We need a small six-legged walking robot for university labs that study grip on loose and broken ground. Its feet are the point: soft skins filled with grains, which go stiff when the air is drawn out and so take the shape of whatever they stand on. The labs' bench work says they need 69 kPa below room pressure to grip. Nobody wants to drag a hose or a cable, so it carries its own air and power. At least three feet must be gripping at any moment, the others must be loosened before they lift, and one torn foot mustn't cost the rest their grip.

It should weigh under 3 kg so that one person can pick it up, and stand on a shelf within 600 x 600 mm and 350 mm high. I'd like 60 mm/s on flat concrete, half an hour of walking on a charge, feet that lift over 25 mm lumps, and 75 mm clear under the body. It works in the dry, indoors or out, on gravel, wood chips and concrete, and carries no payload beyond its own gear. One switch must stop everything; it's fine if the robot sinks down then. Students should be able to charge it without taking it apart, and to renew a torn foot with hand tools.

We'll sell about ten a year. Cost matters in a middling way: it's research equipment, not a toy, but labs pay from small grants. Our shop does sheet metal and prototypes. There's no money for moulds or dies, and one technician puts the whole thing together at a bench.

The designer's answer:

**What a gripping foot demands of the gait**

The feet work as two tripods. At each change all six stand: the new three jam (0.5 s), then the old three loosen (0.4 s) and step (0.6 s). A cycle lasts 3 s. With a 104 mm stride the body advances twice a cycle: 2 × 104 / 3 = 69 mm/s.

In this gait a foot has its full height only in mid-step, and nearer a footfall it would strike a 25 mm lump. So there is a second gait for lumps. A tripod rises straight up, to within 3 mm (0.3 s), swings at full height (0.6 s) and comes down as steeply (0.3 s). The joints' course costs up to 1 mm of the 30 mm step, which leaves 29. All six feet then stand for 2.4 s, and the old three are loosened only in the last 0.4 s. That makes 2 × 3.6 = 7.2 s a cycle, and 2 × 104 / 7.2 = 29 mm/s.

I estimate 2.4 kg. A tripod's lone middle foot carries at most about half of that, 11.8 N; I design for 13 N.

**Choices that shape the robot**

| Question | Chosen | Rejected, and why |
|---|---|---|
| Joints per leg | Three | Two: a foot 86 mm outside its hip moves on an arc that leaves a straight 104 mm stride by 17.5 mm. A jammed foot can't slide that far. |
| Air | One pump per foot | One pump per tripod: it needs three times the flow for the same jamming time, and a torn skin drains all three feet. |
| Joint support | Fork round the servo | One arm on the horn: 13 N at 100 mm puts 1.3 N m on the servo's own plain bush. |
| Battery | Sunk through the bottom plate | Wholly below it: with foam, tray and screw heads that leaves 71 mm of clearance, under the 75 asked. |

**Eighteen like joints**

I use one bus servo throughout, the AX-12A pattern: 1.5 N m at stall and 354°/s at 12 V, with gears, driver and position sensor inside. I rate it for continuous work at a fifth of stall, 0.3 N m.

- **Hip swing**, vertical axis. It carries no weight as torque. The middle leg sweeps 62° in 0.6 s, about 104°/s.
- **Hip lift**, 52 mm further out. At the stride's ends the middle foot is 48.5 mm beyond this axis: 13 × 0.0485 = 0.63 N m. Over a cycle that is 0.51 N m for 0.6 s and 0.21 N m for the 1.8 s on six feet, so 0.28 N m root mean square. With the feet 107 mm outside the hips instead of 86, the same sum gives 0.41, above the rating. So the gait keeps them at 86. Over lumps the middle foot also stands at the stride's ends while the other tripod rises and lands: 0.63 N m for 0.6 s, 0.51 for 0.6 s and 0.21 for 4.8 s, in a cycle of 7.2 s, make 0.29. With the flat gait's 0.9 s on six feet at each change it would be 0.34, above the rating; hence the 2.4 s.
- **Knee**, 63.5 mm along the thigh and 14.5 mm below its centreline. The foot is about 24 mm inside it at mid-stride: 0.31 N m. The drop lets the shin fold 125° down; with the axis on the centreline, the servo's flank would strike the fork's web first.

Each fork spans 41 mm. One arm is screwed to the horn. The other turns on an acetal hub in a pressed-in nylon washer. The 1.3 N m at the hip becomes 31 N on that hub, 42.5 mm from the horn arm. This bends the fork's web most beside its side window, where 15 mm of its height is left: 31 N × 9.75 mm / 5.6 mm³ = 54 MPa, under a third of the sheet's yield. A 13 N push sideways on the sole, about 151 mm below the knee, puts 46 N on the knee's hub. It also twists the thigh fork's web, 24 mm behind the knee, with 1.1 N m. Beside a side window that makes up to 3 × 1100 / (15 × 1.5²) = 98 MPa in shear, close to what yields the sheet.

**Body and shins from flat sheet**

Six swing servos, 32 mm high, stand between two 1.5 mm plates and are their spacers. The end plates are 0.3 mm short, so they never hold the sandwich open. Two flat plates carry each shin, with the knee servo, a standoff and the ankle between them.

**Foot and air circuit**

A half-ball latex skin of 26 mm holds ground coffee. It is tied to a printed ankle, with felt to keep grains out of the tube and abrasive cords reaching into them.

Each pump (3 l/min, -75 kPa) draws on its own foot. To loosen a tripod, two valves open: one joins the old feet to the other group's outlets, and one lets a single pump of that group draw room air to fill them. A check valve keeps that pump's own foot jammed meanwhile, and a relief valve caps the filling at 8 kPa. A check valve in each foot's branch keeps a tear local. I estimate 0.4 to 0.5 s to reach -69 kPa in the 8 cm³ of a foot and its tubes.

**What each piece is made of**

| Pieces | Material | Process, and what it asks |
|---|---|---|
| Body, end and shin plates | 5052, 1.5 mm | Laser, anodise; all features in one plane |
| Battery plate | 5052, 1.5 mm | Laser, two tabs folded; bend reliefs |
| Hip and thigh forks, thigh brackets | 5052, 1.5 mm | Laser, brake; wider holes where a fold lies between mating holes; fork bores reamed in line |
| Hubs; washers | Acetal; nylon | Turned in one chucking |
| Ankles | PLA | Printed cup down, drilled, sealed with epoxy |
| Controller mount | Acetal, 4 mm | Laser, brass inserts |
| Insulators between the board and its pumps and valves | ABS, 1.5 mm | Laser |
| Foot filters; battery strips and pads | Felt; foam | Cut from sheet |
| Four circuit boards | FR4 | Etched, placed, soldered |

None needs a mould or die. Servos, pumps, valves, air fittings, battery, connectors and fasteners are bought, and the skins are cut from bought balloons.

**Power, cables and tubes**

Walking takes about 6.4 A: standing legs 3.6, swinging legs 1.2, air 1.5, logic 0.1. A three-cell 4.5 Ah pack, used to 80%, gives 0.8 × 4.5 / 6.4 = 0.56 h.

A 15 A fuse and the main switch feed a hub with fifteen outlets, each behind a 4 A fuse. Each leg has two, because the 3 A servo plugs can feed no more than two servos at 1.5 A stall. Leg cables cross the lift and knee joints on their axes. The 2 mm bore tubes pass over the knees, with a loop of slack for the thigh's drop.

**Bench order and repair**

1. Make up feet, shins and thighs as units.
2. Hang the hip servos under the top plate; add the boards' mounts, controller and hub.
3. Pass the harness's power plug up through the top plate while the body is open. Fit switch, end plates and bottom plate, then the strapped battery.
4. Slide each leg's fork over its hip servo; fit four horn screws, then the hub.
5. Add the pump groups, plug in the battery with the main switch off, then hang the air fittings in their tubes.

The pack's two plugs come out through the flanks, so it charges in place. A torn skin is renewed by cutting its one or two ties, filling a new skin and tying it on.

**Check against the brief**

| Target | Verdict |
|---|---|
| Under 3 kg | 2.4 kg estimated, possibly 2.6; to be weighed |
| 600 × 600 × 350 mm standing | Met with the servos on: about 455 × 510 mm, just under 300 high. Switched off it sinks, and its feet may slide out past 600 mm: a folded parking pose must be worked out |
| 60 mm/s | 69 mm/s by the gait; depends on the air times, to be tested |
| Half an hour | 34 minutes calculated, and 33 over lumps, where both tripods stay jammed for longer and air takes 1.7 A; the servos' mean current is to be tested |
| 25 mm lumps | Met by calculation: in the gait for lumps each foot is 29 mm up before it swings, and stays so until it is over its footfall. At 29 mm/s this gait is slower, but 60 mm/s is asked on flat concrete only. Release waits for a test over such lumps |
| 75 mm under the body | Met: 89 mm below the screw heads. Beside the body, the rear left leg's air tube hangs lower, to about 65 mm |
| 69 kPa below room pressure | Pumps reach 75 with free outlets, but about 73 against the relief valve's 8 kPa, and two feet lose 1 more to a check valve; depth and time to be tested |
| Three feet gripping, others loosened | To be tested: the sequence does it if jamming and release keep their times |
| A tear stays local | Met for grip, by separate pumps and check valves; the tear does let out the air that should plump its tripod's other feet |
| One stop switch | Met; there are no brakes, so the body sinks |
| Charging in place, foot repair | Met |
| No moulds or dies | Met |
| Middling cost | Not costed; parts and bench hours must be priced before release |

The weak spots stay open. The middle legs' lift servos work close to their continuous rating, so their temperature needs testing; if they run too hot, the stands on six feet must grow, and 60 mm/s allows a flat cycle of 3.4 s. Full stall torque and sideways pushes twist the webs of forks and brackets, which needs a test too; if they stay bent, they need thicker sheet. Servos and sockets are unsealed, which suits dry ground only; dust in them, and the feet's grip on gravel and wood chips, are still to be tried. Swapping the battery, as opposed to charging it, means undoing six screws.

design.py (build123d, millimetres) builds the pieces and their assembly, and ends with product, the parts list, where each made piece names the folder of its shop programs. Its other words: bodies: what moves as one, the first standing still; joins: how the copies of a body hold; joints: a tree, each at 0 in the pose drawn; cables: drawn only; order: each copy with the way it comes from, and how far; show: about six seconds of the product at work; yearly: how many are made in a year; spec: the ratings, loads, sizes and flows of such a product; drives: what moves each axis; balances: it walks, flies, swims or balances. Part 1 of 3:

FILE: design.py
"""Six-legged walker with granular-jamming feet: 18 bus servos, sheet aluminium frame, a pump for each foot."""

from collections import defaultdict
from math import acos, asin, atan2, cos, degrees, hypot, radians, sin, sqrt, tan

from build123d import *


# ---------------------------------------------------------------- axes
HIP_Z = 121  # hip lift axes above the floor
CORNER_X, CORNER_Y, MIDDLE_Y = 120, 60, 100  # hip swing axes from the body's centre
HIP_LINK = 52  # hip swing axis to hip lift axis
THIGH_REACH, THIGH_DROP = 63.5, 14.5  # knee axis along the thigh servo, and below it
SWING_RANGE, LIFT_RANGE = 75, 90  # each way from the servo's centre
KNEE_CENTRE, KNEE_UP, KNEE_DOWN = 25, 65, 100  # knee bend at the servo's centre, and its travel from there
# Each leg: hip x, hip y, the way its hip servo points; then its stance: heading, and the knee servo's slope below level.
LEGS = {
    "front left": (-CORNER_X, -CORNER_Y, -135, -97, 41),
    "middle left": (0, -MIDDLE_Y, -90, -107, 41),
    "rear left": (CORNER_X, -CORNER_Y, -45, -54, 30),
    "front right": (-CORNER_X, CORNER_Y, 135, 122, 38),
    "middle right": (0, MIDDLE_Y, 90, 70, 39),
    "rear right": (CORNER_X, CORNER_Y, 45, 78, 40),
}

# ---------------------------------------------------------------- fasteners
M2_HOLE, M3_HOLE = 2.2, 3.4
M2_WIDE_HOLE = 2.4  # where a fold lies between the holes that must line up
INSERT_D = 4
M2_NUT, M3_NUT = (4, 1.6), (5.5, 2.4)  # ISO 4032: across flats, height
STANDOFF_AF = 5.5

# ---------------------------------------------------------------- bus servo, AX-12A pattern; z is its output axis, x runs to its tail
SERVO_NOSE, SERVO_TAIL, SERVO_HALF = 11.5, 38.5, 16
CORE_TAIL, CORE_HALF, NOSE_R = 33.5, 12.4, 7
RAIL_START, RAIL_T, RAIL_CORNER = 2.5, 4.5, 5
RAIL_ROW, RAIL_FIRST, RAIL_PITCH = 13.5, 6.5, 8
TAIL_HOLE_X, TAIL_HOLE_Y = 36, 8
CASE_SEAMS, CASE_SCREWS = (-7, 5), [(x, y) for x in (-6.8, 28.5) for y in (-8.2, 8.2)]  # the case is in three parts
POCKET_LIP = 1.5  # plastic between a rail's face and its nuts
RAIL_NOTCH = (1.6, 1.5)  # in a rail's edge, between its holes: wide, deep
LABEL_X, FRONT_LABEL, REAR_LABEL, LABEL_DEPTH = 25, (8, 16), (6, 9), 0.3
STATUS_X, STATUS_LAMP = 30.3, (2, 5)  # the window of the servo's lamp, in its rear face
CROWN_HALF, CROWN_TAIL, CROWN_FRONT, CROWN_REAR = 10.5, 32.5, 17.3, 19.5  # the raised middle of both faces
HORN_D, HORN_FACE, HORN_RIM, HORN_HUB_D, HORN_DEPTH, HORN_CIRCLE = 22, 20.5, 3, 20, 5.5, 16
HORN_PILOT_D, HORN_PILOT_H = 7.9, 0.4  # centres the fork's arm
SHAFT_D, SHAFT_END, HORN_SCREW_SEAT, PIVOT_THREAD = 6, 9, 2.6, 7.5
SOCKET_X, SOCKET_Y = 19, 5.2
PLUG_W, PLUG_T, PLUG_H, BUS_PITCH = 9.8, 3.9, 8, 2.5  # three-pin 2.5 mm housing, 5264 pattern
PLUG_KEY = 0.8  # its two polarising corners
SIDE_HOLES = [RAIL_FIRST + k * RAIL_PITCH for k in range(4)]
TAIL_HOLES = [(TAIL_HOLE_X, s * TAIL_HOLE_Y) for s in (-1, 1)]
SHIN_HOLES = TAIL_HOLES + [(SIDE_HOLES[3], s * RAIL_ROW) for s in (-1, 1)]
BODY_HOLES = SHIN_HOLES + [(SIDE_HOLES[2], s * RAIL_ROW) for s in (-1, 1)]
NOTCH_HALF, NOTCH_TAIL = CROWN_HALF + 0.5, CROWN_TAIL + 0.5  # plates clear the servo's raised middle

# ---------------------------------------------------------------- forks and brackets
SHEET, BEND_R = 1.5, 1.5
PLATE = SHEET  # one thickness for the whole frame
FORK_HALF, ARM_R, PIVOT_D = 12, 11, 8
FORK_OUT = HORN_FACE + SHEET
HIP_WEB = HIP_LINK / 2  # the two hip forks meet here
ARM_STRAIGHT = 4.5  # an arm keeps the web's width so far from the web's back
THIGH_WEB = 43.5  # bracket and thigh fork meet here, from the hip lift axis
THIGH_PEAK = 12  # the thigh fork's upper edge turns down so far from its web
WEB_CIRCLE, WEB_WINDOW = 16, 8
FORK_WINDOW, FORK_WINDOW_AT = (4, 9), 13.5  # in a fork's web, each side of its bolts
WASHER_T, WASHER_BORE, COLLAR_D = 0.5, 6, PIVOT_D + 0.08  # a shoulder washer, pressed into the idle arm
HUB_D, HUB_FLANGE_D, HUB_FLANGE_T, HUB_BORE, HUB_CHAMFER = WASHER_BORE - 0.16, 12, 1.2, 3.2, 0.3  # the press closes the washer by half of this play
END_PLAY = 0.3  # between the idle arm and the hub's flange
HUB_LENGTH = FORK_OUT - CROWN_REAR + END_PLAY
FORK_LIFT = HORN_PILOT_H + 0.05  # a fork passes over the pilot, and then drops onto it

# ---------------------------------------------------------------- shin; u runs along the knee servo, v across it
EAR_START, EAR_HALF = 27, 16.5
SHIN_SHOULDER, SHIN_POINT, SHIN_THROAT = (40.5, EAR_HALF), (70, -5.5), (39.5, -23)
SHIN_STANDOFF, SHIN_STANDOFF_L = (65.5, -7), 30
SHIN_WINDOWS = [[(42.5, 7), (44.5, -17), (59, -6)], [(49, -24), (69.5, -57), (74, -55), (63.5, -14)]]
ANKLE_AT, ANKLE_ANGLE = (76, -70), 65  # the ankle's screw, and its axis below the servo's
TIP_REACH, TIP_HALF = 13.5, 4.5
PEG_AT, PEG_L, PEG_W, PEG_PLAY = 6.5, 4.5, 4, 0.4

# ---------------------------------------------------------------- foot; z runs up the ankle from its screw
BLOCK_TOP, BLOCK_BOTTOM, BLOCK_T = 9.5, -17.5, 8
STEM_TOP_D, STEM_FOOT_D, STEM_BLEND, STEM_FILLET = 14, 16.5, 4, 2.5
FOOT_D, CUP_TOP, CUP_FACE = 26, -28.5, -37.5
GROOVE_D, GROOVE_TOP, GROOVE_BOTTOM = 24.4, -30.8, -36  # wide enough for two ties
NUT_SLOT_OUT, SCREW_SLOT_END = 11.8, 6.5
AIR_BORE = 3
FILTER_D, FILTER_SEAT, FILTER_T = 9, 8, 2  # the felt is squeezed all round, so no grain passes it by
CORD_D, CORD_HOLE, CORD_ROOT, CORD_FREE, CORD_RINGS, CORDS_A_RING = 0.76, 1, 3.5, 6.5, (7, 10), 12
SKIN_SQUEEZE = 0.2  # of its thickness, under the tie
SKIN_T = 0.3  # dipped latex
SOLE = CUP_FACE - FOOT_D / 2
BULGE_R, SOLE_R, SOLE_TILT = 14.3, 5, 13  # under the robot's weight the half sphere bulges and lies flat on the floor, to which the ankle leans
TIE_W, TIE_T, TIE_HEAD = 2.5, 1, (3.6, 5, 4.7)
TIE_Z = (GROOVE_BOTTOM + TIE_W / 2, GROOVE_TOP - TIE_W / 2)
TUBE_D, BARB_D, BARB_BORE, BARB_L = 3.5, 3.2, 1.6, 7  # silicone tube 3.5 x 2
BRASS_BARB_BORE = 2

# ---------------------------------------------------------------- body
WING_START, WING_HALF, WAIST_Y, WAIST_X, END_X = 18.5, 19, 50, 43, 109  # the plates' outline from above
END_PLATE_X, END_PLATE_HALF, TAB_Y, TAB_W, SLOT_PLAY = 104, 22, 10, 8, 0.3
FEED_HOLES = [(65, 39), (26, 50)]  # corner and middle legs
GROMMET_HOLE, GROMMET_BORE, GROMMET_D, GROMMET_LIP = 16, 12, 20, 2  # a bus plug (10.6 over its corners) and the power plug (11.5) pass freely
WING_WINDOW, WING_WINDOW_Y = (28, 18), 48
DECK_WINDOWS = [(-65, 56, 44), (0, 42, 42), (65, 20, 44)]  # x, length, width
HARNESS_HOLE = (92.5, 17.5)
BATTERY, BATTERY_X = (135, 44, 26), -13
BAY_FROM, BAY_TO, BAY_HALF = -91, 70, 25  # the battery's window in the bottom plate
TRAY_HALF, TRAY_DROP = (82, 36), 10
TRAY_POSTS = [(x, y) for x in (-77, 0, 77) for y in (-31, 31)]
STRAP_X, STRAP_W, STRAP_T = (-45, 20), 16, 1.5
FOAM, FOAM_Y = (110, 12, 2), 13
STOP_W, STOP_H, STOP_GAP, STOP_PAD = 36, 16, 1.5, (34, 13, 3)  # a padded tab at each end of the pack, and the cut round the rear one
STOP_X = [BATTERY_X + s * (BATTERY[0] / 2 + STOP_PAD[2]) for s in (-1, 1)]  # their inner faces
TOP_Z, BOTTOM_Z = HIP_Z + SERVO_HALF + PLATE, HIP_Z - SERVO_HALF - PLATE
TRAY_Z = BOTTOM_Z - TRAY_DROP  # upper face of the battery plate
SWITCH_D, SWITCH_CASE, SWITCH_BUSH, SWITCH_PIVOT, SWITCH_LEVER, SWITCH_TILT = 12, (29, 17.5, 20), 12, 7.8, 21.7, 13
KEYWAY = (1.8, 0.85)  # along the switch's bush
SWITCH_TABS, SWITCH_TAB_L = (-9.5, 0), 8
PACK_PLUG, PLUG_WAIST = (13, 14, 8), 0.5  # each half of the T-plug: wide, long, high
PLUG_BLADE = (4, 7, 1.5)
PACK_PLUG_AT, PLUG_TIE_Y = (46, -WAIST_Y), -WAIST_Y + PACK_PLUG[1] / 2  # the halves meet at the plate's edge: the pack's stands in free air
BALANCE_PLUG, BALANCE_AT = (12.3, 5.7, 7.5), (46, 48)  # four-pin 2.5 mm housing, XH pattern
FUSE_D, FUSE_L, FUSE_AT = 10, 37, (29.5, -28.5, HIP_Z + 6)  # in the open flank

# ---------------------------------------------------------------- supply, in volts and amperes
VOLTS, PACK_AH, MAIN_FUSE, BRANCH_FUSE = 11.1, 4.5, 15, 4
SERVO_STALL, SERVO_WALKING = 1.5, 0.4
STANDING_LEG, SWINGING_LEG, PUMP_LOAD, VALVE_LOAD, LOGIC_LOAD = 3 * SERVO_WALKING, 0.4, 0.35, 0.15, 0.1
GROUP_LOAD = 3 * PUMP_LOAD + 2 * VALVE_LOAD  # of one pump board

# ---------------------------------------------------------------- gait, in seconds
CYCLE, JAM_TIME, RELEASE_TIME = 3, 0.5, 0.4  # all six feet are down while one tripod is jammed and then the other is released
STEP_TIME = CYCLE / 2 - JAM_TIME - RELEASE_TIME
LUMP_STAND = 2.4  # over lumps all six feet stand so long at each change, which rests the middle legs' lift servos
AIR_LOAD = 3 * PUMP_LOAD + (3 * PUMP_LOAD * JAM_TIME + 2 * VALVE_LOAD * RELEASE_TIME) / (CYCLE / 2)  # the mean: both groups run while one jams
WALKING_LOAD = 3 * (STANDING_LEG + SWINGING_LEG) + AIR_LOAD + LOGIC_LOAD

# ---------------------------------------------------------------- boards
BOARD_T, BOARD_R, BOARD_HOLE, PIN_HOLE = 1.6, 2, 3.2, 1
SOCKET = (10.9, 4.9, 6)
SOCKET_FLOOR = 1.2
MOUNT, MOUNT_T, MOUNT_WINDOW, MOUNT_SCREW, SPACER_L = 66, 4, 42, 27, 3
CONTROLLER, CONTROLLER_SCREW = 61, 26.5
CONTROLLER_SOCKETS = [(-14, -26, 0), (-14, 26, 180), (27, 17, 90)]  # x, y, turn
CONTROLLER_HEADERS = [(-26.5, 7), (-26.5, 17)]
ANTENNA_AT, ANTENNA_L, ANTENNA_D, ANTENNA_FOOT = (13.9, -5), 31, 1.4, (3, 4)  # a quarter wave at 2.4 GHz, beside the radio's RF pad
CONTROLLER_Z = TOP_Z + MOUNT_T + SPACER_L
GROUP_X, POST_L, POST_X, POST_Y, PUMP_BOARD = 65, 35, 21, 31, (50, 70)
HUB_BOARD, HUB_SCREW, HUB_STANDOFF = (50, 55), (15.5, 8.5), 10
HUB_PITCH, HUB_ROW = 6, 21.5
# Two rows of outlets, from the front. A leg has one for its swing servo, and one for its lift and knee servos.
HUB_ROWS = {-1: ["front pumps", "front left lift", "front left swing", "middle left lift", "middle left swing", "rear left lift", "rear left swing"],
            1: ["controller", "front right lift", "front right swing", "middle right lift", "middle right swing", "rear right lift", "rear right swing", "rear pumps"]}
HUB_OUTLETS = [outlet for outlets in HUB_ROWS.values() for outlet in outlets]
HUB_SOCKETS = [((k - 3.5) * HUB_PITCH, s * HUB_ROW, s * 90) for s, outlets in HUB_ROWS.items() for k in range(len(outlets))]
# Power jack XT30PW-M; x runs from its two contact tails to its mouth
JACK, JACK_REACH, JACK_WALL, JACK_DEPTH = (9, 9.9, 5.2), 13.1, 0.6, 6.5
JACK_PITCH, JACK_PIN_D, JACK_TAIL_D, JACK_PIN_HOLE = 5, 2, 1.6, 1.9
JACK_LEG_X, JACK_LEG_SPAN, JACK_EAR, JACK_LEG_HOLE = 10, 11, (2, 13.3, 3), 1  # two soldered legs take the plugging force
JACK_PINS, JACK_LEGS = [(0, s * JACK_PITCH / 2) for s in (-1, 1)], [(JACK_LEG_X, s * JACK_LEG_SPAN / 2) for s in (-1, 1)]  # minus, then plus
JACK_X = HUB_BOARD[0] / 2 - JACK_REACH  # its mouth lies on the board's edge
POWER_PLUG_L, SLEEVE_D, SLEEVE_L = 8, 3.4, 4  # its grip, and the sleeves over its solder cups
CONTACT_GRIP = 0.04  # a contact is so much tighter than its pin
PUMP_BOARD_Z = TOP_Z + POST_L
# Signal header and housing, KK 254 pattern (6410 and 2695); x runs from the pins to the header's wall
HEADER_AT, HEADER_PITCH, HEADER_PIN, HEADER_HOLE = (-21, 22), 2.54, 0.64, 1.2
HEADER_T, HEADER_H, HEADER_TOP, HEADER_WALL = 5.8, 3.2, 11.7, 1
LEAD_PLUG_W, LEAD_PLUG_H, LEAD_PLUG_BACK, LEAD_PLUG_PLAY, LEAD_PLUG_RIB = 8.1, 12.7, 3, 0.15, 1  # its back is too deep to pass the wall
TERMINAL_AT, TERMINAL, TERMINAL_PITCH, TERMINAL_ENTRY = (20.5, 19), (7, 7.6, 8.5), 3.5, 3
TRANSISTOR_AT, TRANSISTOR_PITCH = (11, 31), 2.54  # TO-220
LAMP_AT, LAMP_PITCH, LAMP_HOLE = (-14.5, -31), 2.54, 0.9

# ---------------------------------------------------------------- air
PUMP_D, MOTOR_D, MOTOR_H, PUMP_H, CAP_H, DIAPHRAGM_T = 26, 24.4, 27, 55, 4, 1
MOTOR_BOSS_D, MOTOR_PIN_X = 6.4, 9
MOTOR_TAB, MOTOR_TAB_HOLE = (0.4, 2, 4.2), 2.3  # the flat solder tabs of a 370 motor
MOTOR_VENT, MOTOR_VENT_Z = (4.5, 5), 7
INSULATOR_T, INSULATOR_NOTCH = 1.5, 4.4  # steel cases stand so far off the board, and its solder pads lie open in notches
PORT_D, PORT_L, INTAKE_Z, OUTLET_L = 4.4, 10, 35, 15
HEAD_SEAM = 42  # between crank housing and diaphragm holder
PUMP_CIRCLE = 15.05  # three heads touch
PUMPS = [(90, 90), (210, 180), (330, 0)]  # where a pump stands on its board, and the way its intake points
BAND_W, BAND_T, BAND_Z = 3.6, 1.2, 29
VALVE, VALVE_PINS = (20, 10, 12), [(-8.5, -1.25), (-8.5, 1.25)]
VALVES_AT = [(-14.5, 2.5), (-14.5, 13)]  # side by side under each pump board
VALVE_PORTS = (-3, -9)  # inlet and outlet, under the valve's top
TEE_ARM, TEE_D, TUBE_GRIP = 9, 4.4, 5
MANIFOLD_PITCH = 6
CHECK_D, CHECK_L, STUB_L = 8, 6, 2

MIN_Z = (Align.CENTER, Align.CENTER, Align.MIN)
MAX_Z = (Align.CENTER, Align.CENTER, Align.MAX)


def polar(r, angle):
    return r * cos(radians(angle)), r * sin(radians(angle))


def both_ways(x, y):
    return [(sx * x, sy * y) for sx in (-1, 1) for sy in (-1, 1)]


def tangent(point, centre, r, side):
    """Where a line from point touches the circle."""
    dx, dy = point[0] - centre[0], point[1] - centre[1]
    x, y = polar(r, degrees(atan2(dy, dx) + side * acos(r / hypot(dx, dy))))
    return centre[0] + x, centre[1] + y


def hip_servo_at(leg):
    x, y, out = LEGS[leg][:3]
    return Pos(x, y) * Rot(0, 0, out + 180)


def pump_centres():
    return [polar(PUMP_CIRCLE, at) for at, _ in PUMPS]


def motor_pins():
    return [[(x + s * polar(MOTOR_PIN_X, way)[0], y + s * polar(MOTOR_PIN_X, way)[1]) for s in (1, -1)] for (x, y), (_, way) in zip(pump_centres(), PUMPS)]


def row(x, y, turn, pitch, count=3):
    return [(x + polar((k - (count - 1) / 2) * pitch, turn)[0], y + polar((k - (count - 1) / 2) * pitch, turn)[1]) for k in range(count)]


CORD_PLACES = [polar(r, (k + ring / 2) * 360 / CORDS_A_RING) for ring, r in enumerate(CORD_RINGS) for k in range(CORDS_A_RING)]
MOUNT_SCREWS = [polar(MOUNT_SCREW, a) for a in (0, 90, 180, 270)]
POSTS = [(s * GROUP_X + x, y) for s in (-1, 1) for x, y in both_ways(POST_X, POST_Y)]
HUB_POSTS = [(GROUP_X + x, y) for x, y in both_ways(*HUB_SCREW)]
VALVE_PIN_PLACES = [[(u + x, v + y) for x, y in VALVE_PINS] for u, v in VALVES_AT]
JACK_PIN_PLACES, JACK_LEG_PLACES = ([(JACK_X + x, y) for x, y in places] for places in (JACK_PINS, JACK_LEGS))


# ================================================================ body sheets
def body_outline():
    """What top and bottom plate share: six wings notched for the hip servos, slots for the end plates, holes for the leg feeds."""
    corner = hip_servo_at("rear right")
    inner, outer = [(corner * Pos(WING_START, s * WING_HALF)).position for s in (-1, 1)]
    wing_y = MIDDLE_Y - WING_START
    quarter = [(END_X, outer.Y - (outer.X - END_X)), (outer.X, outer.Y), (inner.X, inner.Y), (inner.X - (inner.Y - WAIST_Y), WAIST_Y),
               (WAIST_X, WAIST_Y), (WING_HALF, WAIST_Y + WAIST_X - WING_HALF), (WING_HALF, wing_y)]
    half = quarter + [(-x, y) for x, y in reversed(quarter)]
    with BuildSketch() as outline:
        Polygon(*half, *[(-x, -y) for x, y in half], align=None)
        fillet(outline.vertices(), 3)
        with Locations(*[hip_servo_at(leg) for leg in LEGS]):
            RectangleRounded(2 * NOTCH_TAIL, 2 * NOTCH_HALF, 1, mode=Mode.SUBTRACT)
            with Locations(*BODY_HOLES):
                Circle(M2_HOLE / 2, mode=Mode.SUBTRACT)
        with Locations(*both_ways(END_PLATE_X, TAB_Y)):
            Rectangle(PLATE + SLOT_PLAY, TAB_W + SLOT_PLAY, mode=Mode.SUBTRACT)
        with Locations(*[p for hole in FEED_HOLES for p in both_ways(*hole)]):
            Circle(GROMMET_HOLE / 2, mode=Mode.SUBTRACT)
        with Locations((0, -WING_WINDOW_Y), (0, WING_WINDOW_Y)):
            RectangleRounded(*WING_WINDOW, 5, mode=Mode.SUBTRACT)
    return outline.sketch


def make_top_plate():
    outline = body_outline()
    with BuildPart() as plate:
        with BuildSketch():
            add(outline)
            with Locations(*POSTS, *HUB_POSTS, *MOUNT_SCREWS):
                Circle(M3_HOLE / 2, mode=Mode.SUBTRACT)
            with Locations(HARNESS_HOLE):
                Circle(GROMMET_HOLE / 2, mode=Mode.SUBTRACT)
            for x, length, width in DECK_WINDOWS:
                with Locations((x, 0)):
                    RectangleRounded(length, width, 5, mode=Mode.SUBTRACT)
        extrude(amount=PLATE)
    return plate.part


def make_bottom_plate():
    outline = body_outline()
    with BuildPart() as plate:
        with BuildSketch():
            add(outline)
            with Locations(((BAY_FROM + BAY_TO) / 2, 0)):
                RectangleRounded(BAY_TO - BAY_FROM, 2 * BAY_HALF, 4, mode=Mode.SUBTRACT)
            with Locations(*TRAY_POSTS):
                Circle(M3_HOLE / 2, mode=Mode.SUBTRACT)
            with Locations(*[(PACK_PLUG_AT[0] + s * (PACK_PLUG[0] / 2 - PLUG_WAIST + TIE_T), PLUG_TIE_Y) for s in (-1, 1)]):
                RectangleRounded(2 * TIE_T, TIE_W + 2, 0.5, mode=Mode.SUBTRACT)  # for the harness plug's tie
        extrude(amount=PLATE)
    return plate.part


def make_end_plate():
    with BuildPart() as plate:
        with BuildSketch():
            RectangleRounded(2 * END_PLATE_HALF, 2 * SERVO_HALF - SLOT_PLAY, 1)  # the servos alone space the body plates
            with Locations((-TAB_Y, 0), (TAB_Y, 0)):
                RectangleRounded(TAB_W, 2 * (SERVO_HALF + PLATE), 0.6)
            Circle(SWITCH_D / 2 + 0.1, mode=Mode.SUBTRACT)  # M12 toggle switch at the rear, a vent at the front
            with Locations((SWITCH_D / 2, 0)):
                Rectangle(2 * KEYWAY[1] - SLOT_PLAY, KEYWAY[0] - SLOT_PLAY)  # key: the switch can't turn
        extrude(amount=PLATE)
    return plate.part


def tray_floor():
    """The battery plate without its two tabs. It is closed under the pack; the rear tab is cut from it behind the pack."""
    root, length = STOP_X[1] - BEND_R, STOP_H + 2 * BEND_R + STOP_GAP
    with BuildSketch() as floor:
        RectangleRounded(2 * TRAY_HALF[0], 2 * TRAY_HALF[1], 5)
        with Locations(*TRAY_POSTS):
            Circle(M3_HOLE / 2, mode=Mode.SUBTRACT)
        with Locations(*[(x, s * (BATTERY[1] / 2 + 1.5)) for x in STRAP_X for s in (-1, 1)]):
            RectangleRounded(STRAP_W + 3, 3, 1, mode=Mode.SUBTRACT)
        with Locations((root, 0)):
            Rectangle(length, STOP_W + 2 * STOP_GAP, align=(Align.MIN, Align.CENTER), mode=Mode.SUBTRACT)
        with Locations(*[(root, s * (STOP_W + STOP_GAP) / 2) for s in (-1, 1)]):
            Circle(STOP_GAP / 2, mode=Mode.SUBTRACT)  # bend reliefs
    return floor.sketch


def make_battery_plate():
    floor, inside = tray_floor(), STOP_X[1] - STOP_X[0]
    with BuildPart() as plate:
        with BuildSketch(Plane.XZ * Pos(BATTERY_X, 0)):  # both tabs, as one U
            RectangleRounded(inside + 2 * PLATE, 2 * STOP_H, BEND_R + PLATE, align=(Align.CENTER, Align.MIN))
            with Locations((0, PLATE)):
                RectangleRounded(inside, 4 * STOP_H, BEND_R, align=(Align.CENTER, Align.MIN), mode=Mode.SUBTRACT)
        extrude(amount=STOP_W / 2, both=True)
        split(bisect_by=Plane.XY.offset(PLATE + STOP_H), keep=Keep.BOTTOM)
        fillet(plate.edges().filter_by(Axis.X).group_by(Axis.Z)[-1], 2)
        extrude(floor, amount=PLATE)
    return plate.part


def make_controller_mount():
    with BuildPart() as mount:
        with BuildSketch():
            RectangleRounded(MOUNT, MOUNT, 5)
            RectangleRounded(MOUNT_WINDOW, MOUNT_WINDOW, 5, mode=Mode.SUBTRACT)
        extrude(amount=MOUNT_T)
        with Locations(*MOUNT_SCREWS, *both_ways(CONTROLLER_SCREW, CONTROLLER_SCREW)):
            Hole(INSERT_D / 2)  # for M3 inserts
    return mount.part


def make_foam_strip():
    with BuildPart() as strip:
        with BuildSketch():
            RectangleRounded(FOAM[0], FOAM[1], 2)
        extrude(amount=FOAM[2])
    return strip.part


def make_stop_pad():
    with BuildPart() as pad:
        with BuildSketch():
            RectangleRounded(STOP_PAD[0], STOP_PAD[1], 2)
        extrude(amount=STOP_PAD[2])
    return pad.part


# ================================================================ forks and brackets
def fork_arm(axis, peak, horn_turn):
    """An arm seen along its axis, from the web's back at x = 0. Both arms take the horn or the hub, so one fork serves left and right legs."""
    upper, lower = (peak, FORK_HALF), (ARM_STRAIGHT, -FORK_HALF)
    with BuildSketch() as arm:
        Polygon((0, FORK_HALF), (0, -FORK_HALF), lower, tangent(lower, axis, ARM_R, 1), tangent(upper, axis, ARM_R, -1), upper, align=None)
        with Locations(axis):
            Circle(ARM_R)
            Circle(PIVOT_D / 2, mode=Mode.SUBTRACT)
            with PolarLocations(HORN_CIRCLE / 2, 4, horn_turn):
                Circle(M2_WIDE_HOLE / 2, mode=Mode.SUBTRACT)
    return arm.sketch


HIP_AXIS, KNEE_AXIS = (HIP_WEB, 0), (THIGH_REACH - THIGH_WEB, -THIGH_DROP)


def hip_arm():
    return fork_arm(HIP_AXIS, ARM_STRAIGHT, 0)


def thigh_arm():
    return fork_arm(KNEE_AXIS, THIGH_PEAK, -KNEE_CENTRE)


def bracket_arm():
    length = THIGH_WEB - NOTCH_TAIL
    with BuildSketch() as arm:
        Rectangle(length, 2 * FORK_HALF, align=(Align.MIN, Align.CENTER))
        fillet(arm.vertices().group_by(Axis.X)[-1], 2)
        with Locations(*[(THIGH_WEB - x, y) for x, y in TAIL_HOLES]):
            Circle(M2_WIDE_HOLE / 2, mode=Mode.SUBTRACT)
    return arm.sketch


def web_holes(inside):
    """In the flat, x runs across the web from arm to arm. Only a fork's web is wide enough for the side windows."""
    with BuildSketch() as holes:
        Circle(WEB_WINDOW / 2)
        with PolarLocations(WEB_CIRCLE / 2, 4):
            Circle(M2_HOLE / 2)
        if inside == HORN_FACE:
            with Locations((-FORK_WINDOW_AT, 0), (FORK_WINDOW_AT, 0)):
                RectangleRounded(*FORK_WINDOW, 1)
    return holes.sketch


def channel(arm, inside):
    """A folded U: the web's back lies on x = 0, the arms run along +x, at z = +-inside."""
    holes, long = web_holes(inside), 2 * HIP_LINK
    with BuildPart() as part:
        with BuildSketch(Plane.XZ):
            RectangleRounded(long, 2 * (inside + SHEET), BEND_R + SHEET, align=(Align.MIN, Align.CENTER))
            with Locations((SHEET, 0)):
                RectangleRounded(2 * long, 2 * inside, BEND_R, align=(Align.MIN, Align.CENTER), mode=Mode.SUBTRACT)
        extrude(amount=HIP_LINK, both=True)
        extrude(arm, amount=inside + SHEET, both=True, mode=Mode.INTERSECT)
        with BuildSketch(Plane.YZ):
            add(holes, rotation=90)
        extrude(amount=SHEET, mode=Mode.SUBTRACT)
    return part.part


def make_hip_fork():
    return channel(hip_arm(), HORN_FACE)


def make_thigh_fork():
    return channel(thigh_arm(), HORN_FACE)


def make_thigh_bracket():
    return channel(bracket_arm(), SERVO_HALF)


def flanged_sleeve(d, length, flange_t, bore):
    with BuildPart() as sleeve:
        Cylinder(d / 2, length, align=MIN_Z)
        with Locations((0, 0, length)):
            Cylinder(HUB_FLANGE_D / 2, flange_t, align=MIN_Z)
        chamfer(sleeve.edges().group_by(Axis.Z)[0], HUB_CHAMFER)
        Hole(bore / 2)
    return sleeve.part


def make_hub():
    """The idle arm turns on it; its end is screwed against the servo's rear boss at z = 0."""
    return flanged_sleeve(HUB_D, HUB_LENGTH, HUB_FLANGE_T, HUB_BORE)


def make_hub_washer():
    """Its collar is pressed into the idle arm from inside, so it is captive, and is the arm's bearing on the hub. The arm's outer face lies on z = 0."""
    return flanged_sleeve(COLLAR_D, SHEET, WASHER_T, WASHER_BORE)


# ================================================================ shin and foot
def make_shin_plate():
    ankle = Pos(*ANKLE_AT) * Rot(0, 0, -ANKLE_ANGLE)
    tip = [tuple((ankle * Pos(TIP_REACH, s * TIP_HALF)).position)[:2] for s in (-1, 1)]
    with BuildPart() as plate:
        with BuildSketch() as outline:
            Polygon((EAR_START, EAR_HALF), (EAR_START, -EAR_HALF), (EAR_START + 3, -EAR_HALF - 1), SHIN_THROAT, *tip, SHIN_POINT, SHIN_SHOULDER, align=None)
            fillet(outline.vertices(), 2.5)
            with Locations((EAR_START, 0)):
                RectangleRounded(2 * (NOTCH_TAIL - EAR_START), 2 * NOTCH_HALF, 1, mode=Mode.SUBTRACT)
            with Locations(*SHIN_HOLES):
                Circle(M2_HOLE / 2, mode=Mode.SUBTRACT)
            with Locations(SHIN_STANDOFF, ANKLE_AT):
                Circle(M3_HOLE / 2, mode=Mode.SUBTRACT)
            with Locations(ankle * Pos(-PEG_AT, 0), ankle * Pos(PEG_AT, 0)):
                Rectangle(PEG_L + PEG_PLAY, PEG_W + PEG_PLAY, mode=Mode.SUBTRACT)
        extrude(amount=PLATE)
        with BuildSketch() as windows:
            for corners in SHIN_WINDOWS:
                Polygon(*corners, align=None)
            fillet(windows.vertices(), 1)
        extrude(amount=PLATE, mode=Mode.SUBTRACT)
    return plate.part


LIP = (FOOT_D - GROOVE_D) / 2  # the cup's lower lip keeps the tied skin on


def make_ankle():
    """Block, stem and cup in one. The air bore runs from the barb on top to the filter in the cup's face."""
    rim, groove = FOOT_D / 2, GROOVE_D / 2
    with BuildPart() as ankle:
        with BuildSketch(Plane.XZ) as section:  # stem and cup
            Polygon((0, CUP_FACE), (rim - 0.4, CUP_FACE), (rim, CUP_FACE + 0.4), (rim, GROOVE_BOTTOM - LIP), (groove, GROOVE_BOTTOM), (groove, GROOVE_TOP),
                    (rim, GROOVE_TOP + LIP), (rim, CUP_TOP - 1), (rim - 1, CUP_TOP), (STEM_FOOT_D / 2, CUP_TOP), (STEM_TOP_D / 2, BLOCK_BOTTOM),
                    (BLOCK_T / 2 - 0.5, BLOCK_BOTTOM + STEM_BLEND), (0, BLOCK_BOTTOM + STEM_BLEND), align=None)
            fillet(section.vertices().sort_by_distance((STEM_FOOT_D / 2, CUP_TOP))[0], STEM_FILLET)
        revolve(axis=Axis.Z)
        with Locations((0, 0, BLOCK_BOTTOM)):
            Box(BLOCK_T, 2 * SERVO_HALF, BLOCK_TOP - BLOCK_BOTTOM, align=MIN_Z)
        with Locations((0, 0, -PEG_AT), (0, 0, PEG_AT)):
            Box(PEG_W, 2 * (SERVO_HALF + PLATE), PEG_L)
        chamfer([e for e in ankle.edges() if abs(e.center().Y) > SERVO_HALF + PLATE - 0.01], 0.4)
        with BuildSketch(Plane.YZ):  # T-slots for M3 screws and nuts
            for s in (-1, 1):
                with Locations((s * (SCREW_SLOT_END + SERVO_HALF) / 2, 0)):
                    Rectangle(SERVO_HALF - SCREW_SLOT_END, M3_HOLE)
                with Locations((s * (NUT_SLOT_OUT - M3_NUT[1] / 2 - 0.15), 0)):
                    Rectangle(M3_NUT[1] + 0.3, M3_NUT[0] + 0.3)
        extrude(amount=BLOCK_T, both=True, mode=Mode.SUBTRACT)
        with Locations((0, 0, BLOCK_TOP)):
            CounterSinkHole(AIR_BORE / 2, AIR_BORE / 2 + 0.3, counter_sink_angle=90)
        with Locations((0, 0, CUP_FACE)):
            Cylinder(FILTER_SEAT / 2, FILTER_T, align=MIN_Z, mode=Mode.SUBTRACT)
            with Locations(*CORD_PLACES):
                Cylinder(CORD_HOLE / 2, CORD_ROOT, align=MIN_Z, mode=Mode.SUBTRACT)
    return ankle.part


BULGE_Z = CUP_FACE - sqrt(BULGE_R**2 - (FOOT_D / 2 + SKIN_T) ** 2)  # the bulge is a ball about this point
SOLE_FACE = Pos(0, 0, BULGE_Z) * Rot(0, -SOLE_TILT, 0) * Pos(0, 0, SOLE - BULGE_Z)
SOLE_FLAT = sqrt((BULGE_R - SOLE_R) ** 2 - (BULGE_Z - SOLE - SOLE_R) ** 2)  # radius of what lies on the floor


def pouch(wall, top):
    """The room in the skin (wall 0) or its outside (wall SKIN_T), up to top."""
    rim, groove, slant, inset = FOOT_D / 2 + wall, GROOVE_D / 2 + wall, 0.4 * wall, SKIN_T - wall
    ball, sole = BULGE_R - inset, Plane(SOLE_FACE).offset(inset)
    neck = BULGE_Z + sqrt(ball**2 - rim**2)
    collar = [(rim, GROOVE_BOTTOM - LIP + slant), (groove, GROOVE_BOTTOM + slant), (groove, GROOVE_TOP), (0, GROOVE_TOP)]
    with BuildPart() as body:
        with BuildSketch(Plane.XZ):
            with BuildLine():
                ThreePointArc((0, BULGE_Z - ball), (ball, BULGE_Z), (rim, neck))
                Polyline((rim, neck), *collar, (0, BULGE_Z - ball))
            make_face()
        revolve(axis=Axis.Z)
        split(bisect_by=sole)
        fillet(body.faces().filter_by(sole)[0].edges(), SOLE_R - inset)
        if top < GROOVE_TOP:
            split(bisect_by=Plane.XY.offset(top), keep=Keep.BOTTOM)
    return body.part


def make_skin():
    """The round end of a latex balloon: a half sphere when it is free, here as it stands on the floor."""
    outside, inside = pouch(SKIN_T, GROOVE_TOP), pouch(0, GROOVE_TOP)
    with BuildPart() as skin:
        add(outside)
        add(inside, mode=Mode.SUBTRACT)
    return skin.part


def make_coffee():
    room = pouch(0, CUP_FACE)
    with BuildPart() as fill:
        add(room)
        with Locations(*[(x, y, CUP_FACE) for x, y in CORD_PLACES]):
            Cylinder(CORD_D / 2 + 0.02, CORD_FREE, align=MAX_Z, mode=Mode.SUBTRACT)
    return fill.part


def make_cord():
    with BuildPart() as cord:
        Cylinder(CORD_D / 2, CORD_ROOT + CORD_FREE, align=MAX_Z)
    return cord.part


def make_filter():
    with BuildPart() as disc:
        Cylinder(FILTER_D / 2, FILTER_T, align=MIN_Z)
    return disc.part


def make_skin_tie():
    r = GROOVE_D / 2 + SKIN_T * (1 - SKIN_SQUEEZE)
    with BuildPart() as tie:
        Cylinder(r + TIE_T, TIE_W)
        with Locations((r + TIE_T, 0)):
            Box(TIE_T, TIE_HEAD[1], TIE_W)
        with Locations((r + TIE_T + TIE_HEAD[0] / 2 + 0.1, 0, 0.4)):
            Box(*TIE_HEAD)
        fillet(tie.edges().filter_by(Axis.Z).group_by(Axis.X)[-1], 0.8)
        Hole(r)
    return tie.part


def barb(plane, length=BARB_L):
    """A hose barb for the part being built, along the plane's z."""
    with BuildPart() as tail:
        Cylinder(BARB_D / 2 - 0.3, length - 3, align=MIN_Z)
        with Locations((0, 0, length - 3)):
            Cone(BARB_D / 2, BARB_D / 2 - 0.45, 3, align=MIN_Z)
    return plane * tail.part


def make_ankle_barb():
    tail = barb(Plane.XY.offset(1))
    with BuildPart() as fitting:
        Cylinder(AIR_BORE / 2 - 0.05, BARB_L, align=MAX_Z)
        chamfer(fitting.edges().group_by(Axis.Z)[0], 0.3)
        Cylinder(TEE_D / 2 + 0.3, 1, align=MIN_Z)
        add(tail)
        Hole(BRASS_BARB_BORE / 2)
    return fitting.part


# ================================================================ boards, bare
def board(size, holes):
    with BuildPart() as part:
        with BuildSketch():
            RectangleRounded(*size, BOARD_R)
            for d, places in holes:
                with Locations(*places):
                    Circle(d / 2, mode=Mode.SUBTRACT)
        extrude(amount=BOARD_T)
    return part.part


def make_controller_board():
    pins = [p for s in CONTROLLER_SOCKETS for p in row(*s, BUS_PITCH)] + [ANTENNA_AT]
    return board((CONTROLLER, CONTROLLER), [(BOARD_HOLE, both_ways(CONTROLLER_SCREW, CONTROLLER_SCREW)), (PIN_HOLE, pins),
                                            (HEADER_HOLE, [p for h in CONTROLLER_HEADERS for p in row(*h, 90, HEADER_PITCH)])])


def make_hub_board():
    return board(HUB_BOARD, [(BOARD_HOLE, both_ways(*HUB_SCREW)), (PIN_HOLE, [p for s in HUB_SOCKETS for p in row(*s, BUS_PITCH)]),
                             (JACK_PIN_HOLE, JACK_PIN_PLACES), (JACK_LEG_HOLE, JACK_LEG_PLACES)])


def make_pump_board():
    pins = [*sum(VALVE_PIN_PLACES, []), *row(*TERMINAL_AT, 90, TERMINAL_PITCH, 2), *row(*TRANSISTOR_AT, 0, TRANSISTOR_PITCH)]
    return board(PUMP_BOARD, [(BOARD_HOLE, both_ways(POST_X, POST_Y)), (MOTOR_BOSS_D + 0.2, pump_centres()), (MOTOR_TAB_HOLE, sum(motor_pins(), [])),
                              (LAMP_HOLE, row(*LAMP_AT, 90, LAMP_PITCH, 2)), (HEADER_HOLE, row(*HEADER_AT, 90, HEADER_PITCH)), (PIN_HOLE, pins)])


def make_motor_insulator():
    """Glued between a pump's steel can and the board. The motor's boss centres it."""
    with BuildPart() as disc:
        with BuildSketch():
            Circle(MOTOR_D / 2)
            Circle(MOTOR_BOSS_D / 2 + 0.1, mode=Mode.SUBTRACT)
            with PolarLocations(MOTOR_D / 2, 2):
                SlotCenterToCenter(MOTOR_D - 2 * MOTOR_PIN_X, INSULATOR_NOTCH, mode=Mode.SUBTRACT)
        extrude(amount=INSULATOR_T)
    return disc.part


def make_valve_insulator():
    """Glued between a valve's steel frame and the board."""
    with BuildPart() as plate:
        with BuildSketch():
            RectangleRounded(VALVE[0], VALVE[1], 1)
            with Locations((-VALVE[0] / 2, 0)):
                RectangleRounded(2 * INSULATOR_NOTCH, 2 * VALVE_PINS[1][1] + INSULATOR_NOTCH - 1, 1, mode=Mode.SUBTRACT)
        extrude(amount=INSULATOR_T)
    return plate.part


# ================================================================ bought units
def make_servo_case():
    with BuildPart() as case:
        with BuildSketch() as core:
            with Locations((-SERVO_NOSE, 0)):
                Rectangle(SERVO_NOSE + CORE_TAIL, 2 * CORE_HALF, align=(Align.MIN, Align.CENTER))
            fillet(core.vertices().group_by(Axis.X)[0], NOSE_R)
            chamfer(core.vertices().group_by(Axis.X)[-1], 1.5)
        extrude(amount=SERVO_HALF, both=True)
        with BuildSketch(*[Plane.XY.offset(z) for z in CASE_SEAMS]):
            add(core.sketch)
            offset(amount=-0.25, mode=Mode.SUBTRACT)
        extrude(amount=0.3, mode=Mode.SUBTRACT)
        with BuildSketch(Plane.XY.offset(SERVO_HALF - RAIL_T), Plane.XY.offset(-SERVO_HALF)) as rail:
            with Locations((RAIL_START, 0)):
                Rectangle(SERVO_TAIL - RAIL_START, 2 * SERVO_HALF, align=(Align.MIN, Align.CENTER))
            chamfer(rail.vertices().group_by(Axis.X)[-1], RAIL_CORNER)
            chamfer(rail.vertices().group_by(Axis.X)[0], 1.5)
            with Locations(*[(x + RAIL_PITCH / 2, s * SERVO_HALF) for x in SIDE_HOLES[:-1] for s in (-1, 1)]):
                Rectangle(RAIL_NOTCH[0], 2 * RAIL_NOTCH[1], mode=Mode.SUBTRACT)
        extrude(amount=RAIL_T)
        with BuildSketch(Plane.XY.offset(-CROWN_REAR)) as crown:
            Rectangle(CROWN_TAIL, 2 * CROWN_HALF, align=(Align.MIN, Align.CENTER))
            chamfer(crown.vertices().group_by(Axis.X)[-1], 2)
            Circle(CROWN_HALF)
        extrude(amount=CROWN_REAR + CROWN_FRONT)
        # M2 holes through the rails, each with a pocket that takes a nut from the side
        holes = [Pos(x, s * RAIL_ROW) * Rot(0, 0, s * 90) for x in SIDE_HOLES for s in (-1, 1)] + [Pos(*p) for p in TAIL_HOLES]
        pocket_z = SERVO_HALF - POCKET_LIP - M2_NUT[1] / 2 - 0.1
        with Locations(*holes):
            with Locations((0, 0, SERVO_HALF - RAIL_T / 2), (0, 0, RAIL_T / 2 - SERVO_HALF)):
                Cylinder(M2_HOLE / 2, RAIL_T, mode=Mode.SUBTRACT)
            with Locations((0.6, 0, pocket_z), (0.6, 0, -pocket_z)):
                Box(6, M2_NUT[0] + 0.1, M2_NUT[1] + 0.2, mode=Mode.SUBTRACT)
        with Locations((0, 0, HORN_FACE - HORN_DEPTH - 0.1)):
            Cylinder(HORN_HUB_D / 2 + 0.1, HORN_DEPTH, align=MIN_Z, mode=Mode.SUBTRACT)
        with Locations((0, 0, SHAFT_END - 0.1)):
            Cylinder(SHAFT_D / 2 + 0.03, HORN_FACE, align=MIN_Z, mode=Mode.SUBTRACT)
        with Locations((0, 0, -CROWN_REAR)):
            Cylinder(3 / 2, PIVOT_THREAD, align=MIN_Z, mode=Mode.SUBTRACT)  # M3 for the hub
        with BuildSketch(Plane.XY.offset(-CROWN_REAR)) as sockets:
            with Locations((SOCKET_X, -SOCKET_Y), (SOCKET_X, SOCKET_Y)):
                Rectangle(PLUG_T + 0.1, PLUG_W + 0.1)
            chamfer(sockets.vertices().group_by(Axis.X)[-1], PLUG_KEY)
        extrude(amount=PLUG_H - 1, mode=Mode.SUBTRACT)
        with Locations(*[(x, y, -CROWN_REAR) for x, y in CASE_SCREWS]):
            Cylinder(1.7, CROWN_REAR - SERVO_HALF + 1.5, align=MIN_Z, mode=Mode.SUBTRACT)  # the case screws sit deep
        with Locations((LABEL_X, 0, CROWN_FRONT)):
            Box(*FRONT_LABEL, LABEL_DEPTH, align=MAX_Z, mode=Mode.SUBTRACT)
        with Locations((LABEL_X, 0, -CROWN_REAR)):
            Box(*REAR_LABEL, LABEL_DEPTH, align=MIN_Z, mode=Mode.SUBTRACT)
        with Locations((STATUS_X, 0, -CROWN_REAR)):
            Box(*STATUS_LAMP, 2 * LABEL_DEPTH, align=MIN_Z, mode=Mode.SUBTRACT)
    return case.part


def make_servo_horn():
    with BuildPart() as horn:
        with Locations((0, 0, HORN_FACE)):
            Cylinder(HORN_D / 2, HORN_RIM, align=MAX_Z)
            chamfer(horn.edges().group_by(Axis.Z)[-1], 0.4)
            Cylinder(HORN_HUB_D / 2, HORN_DEPTH, align=MAX_Z)
            Cylinder(SHAFT_D / 2, HORN_FACE - SHAFT_END, align=MAX_Z)
            Cylinder(HORN_PILOT_D / 2, HORN_PILOT_H, align=MIN_Z)
            chamfer(horn.edges().group_by(Axis.Z)[-1], HORN_PILOT_H / 2)
            CounterBoreHole(3 / 2, 3.2, HORN_SCREW_SEAT, HORN_SCREW_SEAT + 7)
            with PolarLocations(HORN_CIRCLE / 2, 4):
                Cylinder(2 / 2, HORN_DEPTH, align=MAX_Z, mode=Mode.SUBTRACT)  # M2
    return horn.part


def make_bus_plug():
    with BuildPart() as plug:
        Box(PLUG_W, PLUG_T, PLUG_H, align=MIN_Z)
        chamfer(plug.edges().filter_by(Axis.Z).group_by(Axis.Y)[0], PLUG_KEY)
        with Locations(*row(0, 0, 0, BUS_PITCH)):
            Box(1, 1, PLUG_H / 2, align=MIN_Z, mode=Mode.SUBTRACT)
    return plug.part


def pins(places, d=PIN_HOLE - 0.2):
    """Solder pins through the board, for the part being built."""
    with BuildPart() as part:
        with Locations(*places):
            Cylinder(d / 2, BOARD_T + 1, align=MAX_Z)
    return part.part


def make_bus_socket():
    legs = pins(row(0, 0, 0, BUS_PITCH))
    with BuildPart() as socket:
        Box(*SOCKET, align=MIN_Z)
        with BuildSketch(Plane.XY.offset(SOCKET_FLOOR)) as mouth:
            Rectangle(PLUG_W + 0.1, PLUG_T + 0.1)
            chamfer(mouth.vertices().group_by(Axis.Y)[0], PLUG_KEY)
        extrude(amount=SOCKET[2], mode=Mode.SUBTRACT)
        with Locations(*row(0, 0, 0, BUS_PITCH)):
            Cylinder(0.4, SOCKET_FLOOR + 3.5, align=MIN_Z)
        add(legs)
    return socket.part


def make_header():
    places = row(0, 0, 90, HEADER_PITCH)
    legs = pins(places)
    with BuildPart() as header:
        with Locations((HEADER_T / 2, 0)):
            Box(HEADER_WALL, 2 * HEADER_PITCH, HEADER_TOP, align=(Align.MAX, Align.CENTER, Align.MIN))  # polarising wall
        chamfer(header.edges().group_by(Axis.Z)[-1], 0.3)
        Box(HEADER_T, 3 * HEADER_PITCH, HEADER_H, align=MIN_Z)
        with Locations(*places):
            Box(HEADER_PIN, HEADER_PIN, HEADER_TOP - 1, align=MIN_Z)
        add(legs)
    return header.part


def make_signal_plug():
    """Two ribs straddle the header's wall, so it can't go on a pin aside. Turned round, its deep back lands on the wall before a pin touches."""
    face = HEADER_T / 2 - HEADER_WALL - LEAD_PLUG_PLAY
    with BuildPart() as plug:
        with Locations((-LEAD_PLUG_BACK, 0)):
            Box(LEAD_PLUG_BACK + face + LEAD_PLUG_RIB, LEAD_PLUG_W, LEAD_PLUG_H, align=(Align.MIN, Align.CENTER, Align.MIN))
        with Locations((face, 0)):
            Box(LEAD_PLUG_RIB, 2 * (HEADER_PITCH + LEAD_PLUG_PLAY), LEAD_PLUG_H, align=(Align.MIN, Align.CENTER, Align.MIN), mode=Mode.SUBTRACT)
        with Locations(*row(0, 0, 90, HEADER_PITCH)):
            Box(HEADER_PIN - CONTACT_GRIP, HEADER_PIN - CONTACT_GRIP, HEADER_TOP - HEADER_H, align=MIN_Z, mode=Mode.SUBTRACT)
    return plug.part

def make_antenna():
    """An insulated wire whip with a moulded foot. The controller's ground plane is its counterpoise."""
    leg = pins([(0, 0)])
    with BuildPart() as whip:
        Cylinder(ANTENNA_D / 2, ANTENNA_L, align=MIN_Z)
        fillet(whip.edges().group_by(Axis.Z)[-1], 0.5)
        Cone(ANTENNA_FOOT[0] / 2, ANTENNA_D / 2 + 0.2, ANTENNA_FOOT[1], align=MIN_Z)
        add(leg)
    return whip.part


def make_terminal_block():
    places = row(0, 0, 90, TERMINAL_PITCH, 2)
    legs = pins(places)
    with BuildPart() as block:
        Box(*TERMINAL, align=MIN_Z)
        chamfer(block.edges().filter_by(Axis.Y).group_by(Axis.Z)[-1], 1.2)
        with Locations(*[(x, y, TERMINAL[2]) for x, y in places]):
            Cylinder(1.3, 1, align=MAX_Z, mode=Mode.SUBTRACT)
        with Locations(*[(TERMINAL[0] / 2, y, TERMINAL_ENTRY) for _, y in places]):
            Box(4, 2.6, 3.4, mode=Mode.SUBTRACT)
        add(legs)
    return block.part


def make_transistor():
    places = row(0, 0, 0, TRANSISTOR_PITCH)
    legs = pins(places)
    with BuildPart() as part:
        with Locations(*places):
            Cylinder(0.4, 3, align=MIN_Z)
        with Locations((0, 0.4, 3)):
            Box(10, 4.4, 9, align=MIN_Z)
        with Locations((0, 1.95, 3)):
            Box(10, 1.3, 15.5, align=MIN_Z)
        with Locations((0, 0, 15.5)):
            Cylinder(1.8, 8, rotation=(90, 0, 0), mode=Mode.SUBTRACT)
        add(legs)
    return part.part


def make_lamp():
    """LED 5."""
    with BuildPart() as lamp:
        Cylinder(5 / 2, 8.6, align=MIN_Z)
        fillet(lamp.edges().group_by(Axis.Z)[-1], 2.45)
        Cylinder(5.8 / 2, 1, align=MIN_Z)
        with Locations(*row(0, 0, 0, LAMP_PITCH, 2)):
            Box(0.5, 0.5, 4, align=MAX_Z)
    return lamp.part


def power_section(wall):
    """Across the power jack and its plug, less a wall; two bevelled corners at the minus pole key them."""
    with BuildSketch(Plane.YZ) as section:
        Rectangle(JACK[1] - 2 * wall, JACK[2] - 2 * wall)
        chamfer(section.vertices().group_by(Axis.X)[0], 1.4 - 0.6 * wall)
    return section.sketch


def make_power_jack():
    """The mouth looks along +x. Two contacts leave its back and turn down into the board; a leg under each ear holds the mouth end."""
    tails, legs = pins(JACK_PINS, JACK_TAIL_D), pins(JACK_LEGS, JACK_LEG_HOLE - 0.2)
    outside, mouth, middle = power_section(0), power_section(JACK_WALL), JACK[2] / 2
    with BuildPart() as jack:
        with Locations((JACK_LEG_X, 0)):
            Box(*JACK_EAR, align=MIN_Z)
        fillet(jack.edges().filter_by(Axis.Z), 0.8)
        extrude(Pos(JACK_REACH, 0, middle) * outside, amount=JACK[0], dir=(-1, 0, 0))
        extrude(Pos(JACK_REACH, 0, middle) * mouth, amount=JACK_DEPTH, dir=(-1, 0, 0), mode=Mode.SUBTRACT)
        with Locations(*[Plane.YZ.offset(-JACK_PIN_D / 2) * Pos(y, middle) for _, y in JACK_PINS]):
            Cylinder(JACK_PIN_D / 2, JACK_REACH, align=MIN_Z)
        with Locations(*JACK_PINS):
            Cylinder(JACK_TAIL_D / 2, middle, align=MIN_Z)
        add([tails, legs])
    return jack.part


def make_power_plug():
    """The nose points along -x, the leads leave along +x."""
    grip, nose = power_section(0), power_section(JACK_WALL + 0.03)
    with BuildPart() as plug:
        extrude(nose, amount=JACK_DEPTH - 0.3, dir=(-1, 0, 0))
        chamfer(plug.edges().group_by(Axis.X)[0], 0.3)
        with Locations(*[Plane.YZ * Pos(y, 0) for _, y in JACK_PINS]):
            Cylinder((JACK_PIN_D - CONTACT_GRIP) / 2, JACK_DEPTH, align=MAX_Z, mode=Mode.SUBTRACT)
        extrude(grip, amount=POWER_PLUG_L, dir=(1, 0, 0))
        with Locations(*[Plane.YZ.offset(POWER_PLUG_L) * Pos(y, 0) for _, y in JACK_PINS]):
            Cylinder(SLEEVE_D / 2, SLEEVE_L, align=MIN_Z)
    return plug.part


def make_pump_motor():
    with BuildPart() as motor:
        Cylinder(MOTOR_D / 2, MOTOR_H, align=MIN_Z)
        fillet(motor.edges().filter_by(GeomType.CIRCLE), 0.8)
        Cylinder(MOTOR_BOSS_D / 2, INSULATOR_T, align=MAX_Z)
        with Locations((-MOTOR_PIN_X, 0), (MOTOR_PIN_X, 0)):
            Box(*MOTOR_TAB, align=MAX_Z)
        with BuildSketch(*[Plane.XZ.offset(s * MOTOR_D / 2) * Pos(0, MOTOR_VENT_Z) for s in (-1, 1)]):
            RectangleRounded(*MOTOR_VENT, 1)  # vents by the brushes
        extrude(amount=2, both=True, mode=Mode.SUBTRACT)
    return motor.part


def make_pump_head():
    intake = Plane((PUMP_D / 2 + PORT_L - BARB_L, 0, INTAKE_Z), z_dir=(1, 0, 0))
    tail = barb(intake)
    with BuildPart() as head:
        with Locations((0, 0, MOTOR_H)):
            Cylinder(PUMP_D / 2, PUMP_H - MOTOR_H - DIAPHRAGM_T - CAP_H, align=MIN_Z)
        chamfer(head.edges().group_by(Axis.Z)[-1], 0.3)
        with BuildSketch(Plane.XY.offset(HEAD_SEAM)):
            Circle(PUMP_D / 2)
            Circle(PUMP_D / 2 - 0.25, mode=Mode.SUBTRACT)
        extrude(amount=0.3, mode=Mode.SUBTRACT)
        add(tail)
        with Locations(intake):
            Cylinder(PORT_D / 2, PORT_L, align=MAX_Z)
            Cylinder(BARB_BORE / 2, 2 * PORT_L, mode=Mode.SUBTRACT)
    return head.part


def make_pump_diaphragm():
    """Its rim shows between head and cap; its three cups lie inside the bought pump"""
    with BuildPart() as diaphragm:
        with Locations((0, 0, PUMP_H - CAP_H)):
            Cylinder(PUMP_D / 2 - 0.2, DIAPHRAGM_T, align=MAX_Z)
    return diaphragm.part


def make_pump_cap():
    tail = barb(Plane.XY.offset(PUMP_H + OUTLET_L - BARB_L))
    with BuildPart() as cap:
        with Locations((0, 0, PUMP_H)):
            Cylinder(PUMP_D / 2, CAP_H, align=MAX_Z)
            chamfer(cap.edges().filter_by(GeomType.CIRCLE), 0.5)
            Cone(PORT_D / 2 + 1.5, PORT_D / 2, OUTLET_L - BARB_L, align=MIN_Z)
            with PolarLocations(PUMP_D / 2 - 2, 3, 60):  # the three stack screws in their notches
                Cylinder(2.6, 2, align=MAX_Z, mode=Mode.SUBTRACT)
                with Locations((-0.3, 0, -2)):
                    Cylinder(1.6, 1.4, align=MIN_Z)
        add(tail)
        Hole(BARB_BORE / 2)
    return cap.part


def make_pump_tie():
    centres = pump_centres()
    with BuildPart() as tie:
        with BuildSketch():
            Polygon(*centres, align=None)
            offset(amount=PUMP_D / 2 + BAND_T)
            with Locations((0, centres[0][1] + PUMP_D / 2 + BAND_T + 1.5)):
                RectangleRounded(6, 4, 0.8)
        extrude(amount=BAND_W / 2, both=True)
        with BuildSketch():
            Polygon(*centres, align=None)
            offset(amount=PUMP_D / 2)
        extrude(amount=BAND_W / 2, both=True, mode=Mode.SUBTRACT)
    return tie.part


def make_valve():
    """Hangs under z = 0, and is shut without current. Two barbs at -x: the upper one, with a collar, is the inlet."""
    ports = [Plane((-VALVE[0] / 2, 0, z), z_dir=(-1, 0, 0)) for z in VALVE_PORTS]
    tails = [barb(p) for p in ports]
    with BuildPart() as valve:
        Box(*VALVE, align=MAX_Z)
        chamfer(valve.edges().filter_by(Axis.X), 1)
        add(tails)
        with Locations(ports[0]):
            Cylinder(PORT_D / 2, 1.5, align=MIN_Z)
        with Locations(*ports):
            Cylinder(BARB_BORE / 2, 2 * BARB_L, mode=Mode.SUBTRACT)
        with Locations(*VALVE_PINS):
            Cylinder(PIN_HOLE / 2 - 0.1, INSULATOR_T + BOARD_T + 1, align=MIN_Z)
    return valve.part


def branch_fitting(arms, gallery):
    """Barbs on a common gallery that runs along y."""
    tails = [barb(arm.offset(TEE_ARM - BARB_L + 1), BARB_L - 1) for arm in arms]
    with BuildPart() as fitting:
        Box(TEE_D + 0.4, gallery + TEE_D + 0.4, TEE_D + 0.4)
        chamfer(fitting.edges(), 0.4)
        with Locations(*arms):
            Cylinder(TEE_D / 2 - 0.4, TEE_ARM - BARB_L + 1, align=MIN_Z)
        add(tails)
        Box(BARB_BORE + 0.4, gallery + BARB_BORE + 0.4, BARB_BORE + 0.4, mode=Mode.SUBTRACT)
        with Locations(*[arm.offset(BARB_BORE / 2 + 0.1) for arm in arms]):
            Cylinder(BARB_BORE / 2, TEE_ARM, align=MIN_Z, mode=Mode.SUBTRACT)
    return fitting.part


TEE_ARMS = [Plane((0, 0, 0), z_dir=way) for way in ((-1, 0, 0), (1, 0, 0), (0, 1, 0))]
CROSS_ARMS = [*TEE_ARMS, Plane((0, 0, 0), z_dir=(0, -1, 0))]
MANIFOLD_ARMS = [Plane((0, k * MANIFOLD_PITCH, 0), z_dir=(1, 0, 0)) for k in (-1, 0, 1)] + [Plane((0, 0, 0), z_dir=(-1, 0, 0))]


def make_tee():
    return branch_fitting(TEE_ARMS, 0)


def make_cross():
    return branch_fitting(CROSS_ARMS, 0)


def make_manifold():
    return branch_fitting(MANIFOLD_ARMS, 2 * MANIFOLD_PITCH)


def make_check_valve():
    """Lets air in at -z and out at +z. The relief valve is the same body with a spring behind its disc."""
    tails = [barb(Plane((0, 0, s * CHECK_L / 2), z_dir=(0, 0, s))) for s in (-1, 1)]
    with BuildPart() as valve:
        Cylinder(CHECK_D / 2, CHECK_L)
        chamfer(valve.edges().filter_by(GeomType.CIRCLE), 1.2)
        add(tails)
        Hole(BARB_BORE / 2)
    return valve.part


def make_grommet():
    """The plate's upper face lies on z = 0."""
    with BuildPart() as grommet:
        with Locations((0, 0, GROMMET_LIP / 2), (0, 0, -PLATE - GROMMET_LIP / 2)):
            Cylinder(GROMMET_D / 2, GROMMET_LIP)
        fillet(grommet.edges().filter_by(GeomType.CIRCLE), 0.8)
        Cylinder(GROMMET_HOLE / 2, PLATE, align=MAX_Z)
        Hole(GROMMET_BORE / 2)
        fillet(grommet.edges().filter_by(GeomType.CIRCLE).filter_by(lambda e: abs(e.radius - GROMMET_BORE / 2) < 0.01), 0.4)
    return grommet.part


def make_fuse_holder():
    """Two halves that screw together, along z."""
    with BuildPart() as holder:
        Cylinder(FUSE_D / 2, FUSE_L)
        chamfer(holder.edges().filter_by(GeomType.CIRCLE), 2)
        with BuildSketch(Plane.XY.offset(FUSE_L / 6)):
            Circle(FUSE_D / 2)
            Circle(FUSE_D / 2 - 0.4, mode=Mode.SUBTRACT)
        extrude(amount=0.5, mode=Mode.SUBTRACT)
    return holder.part
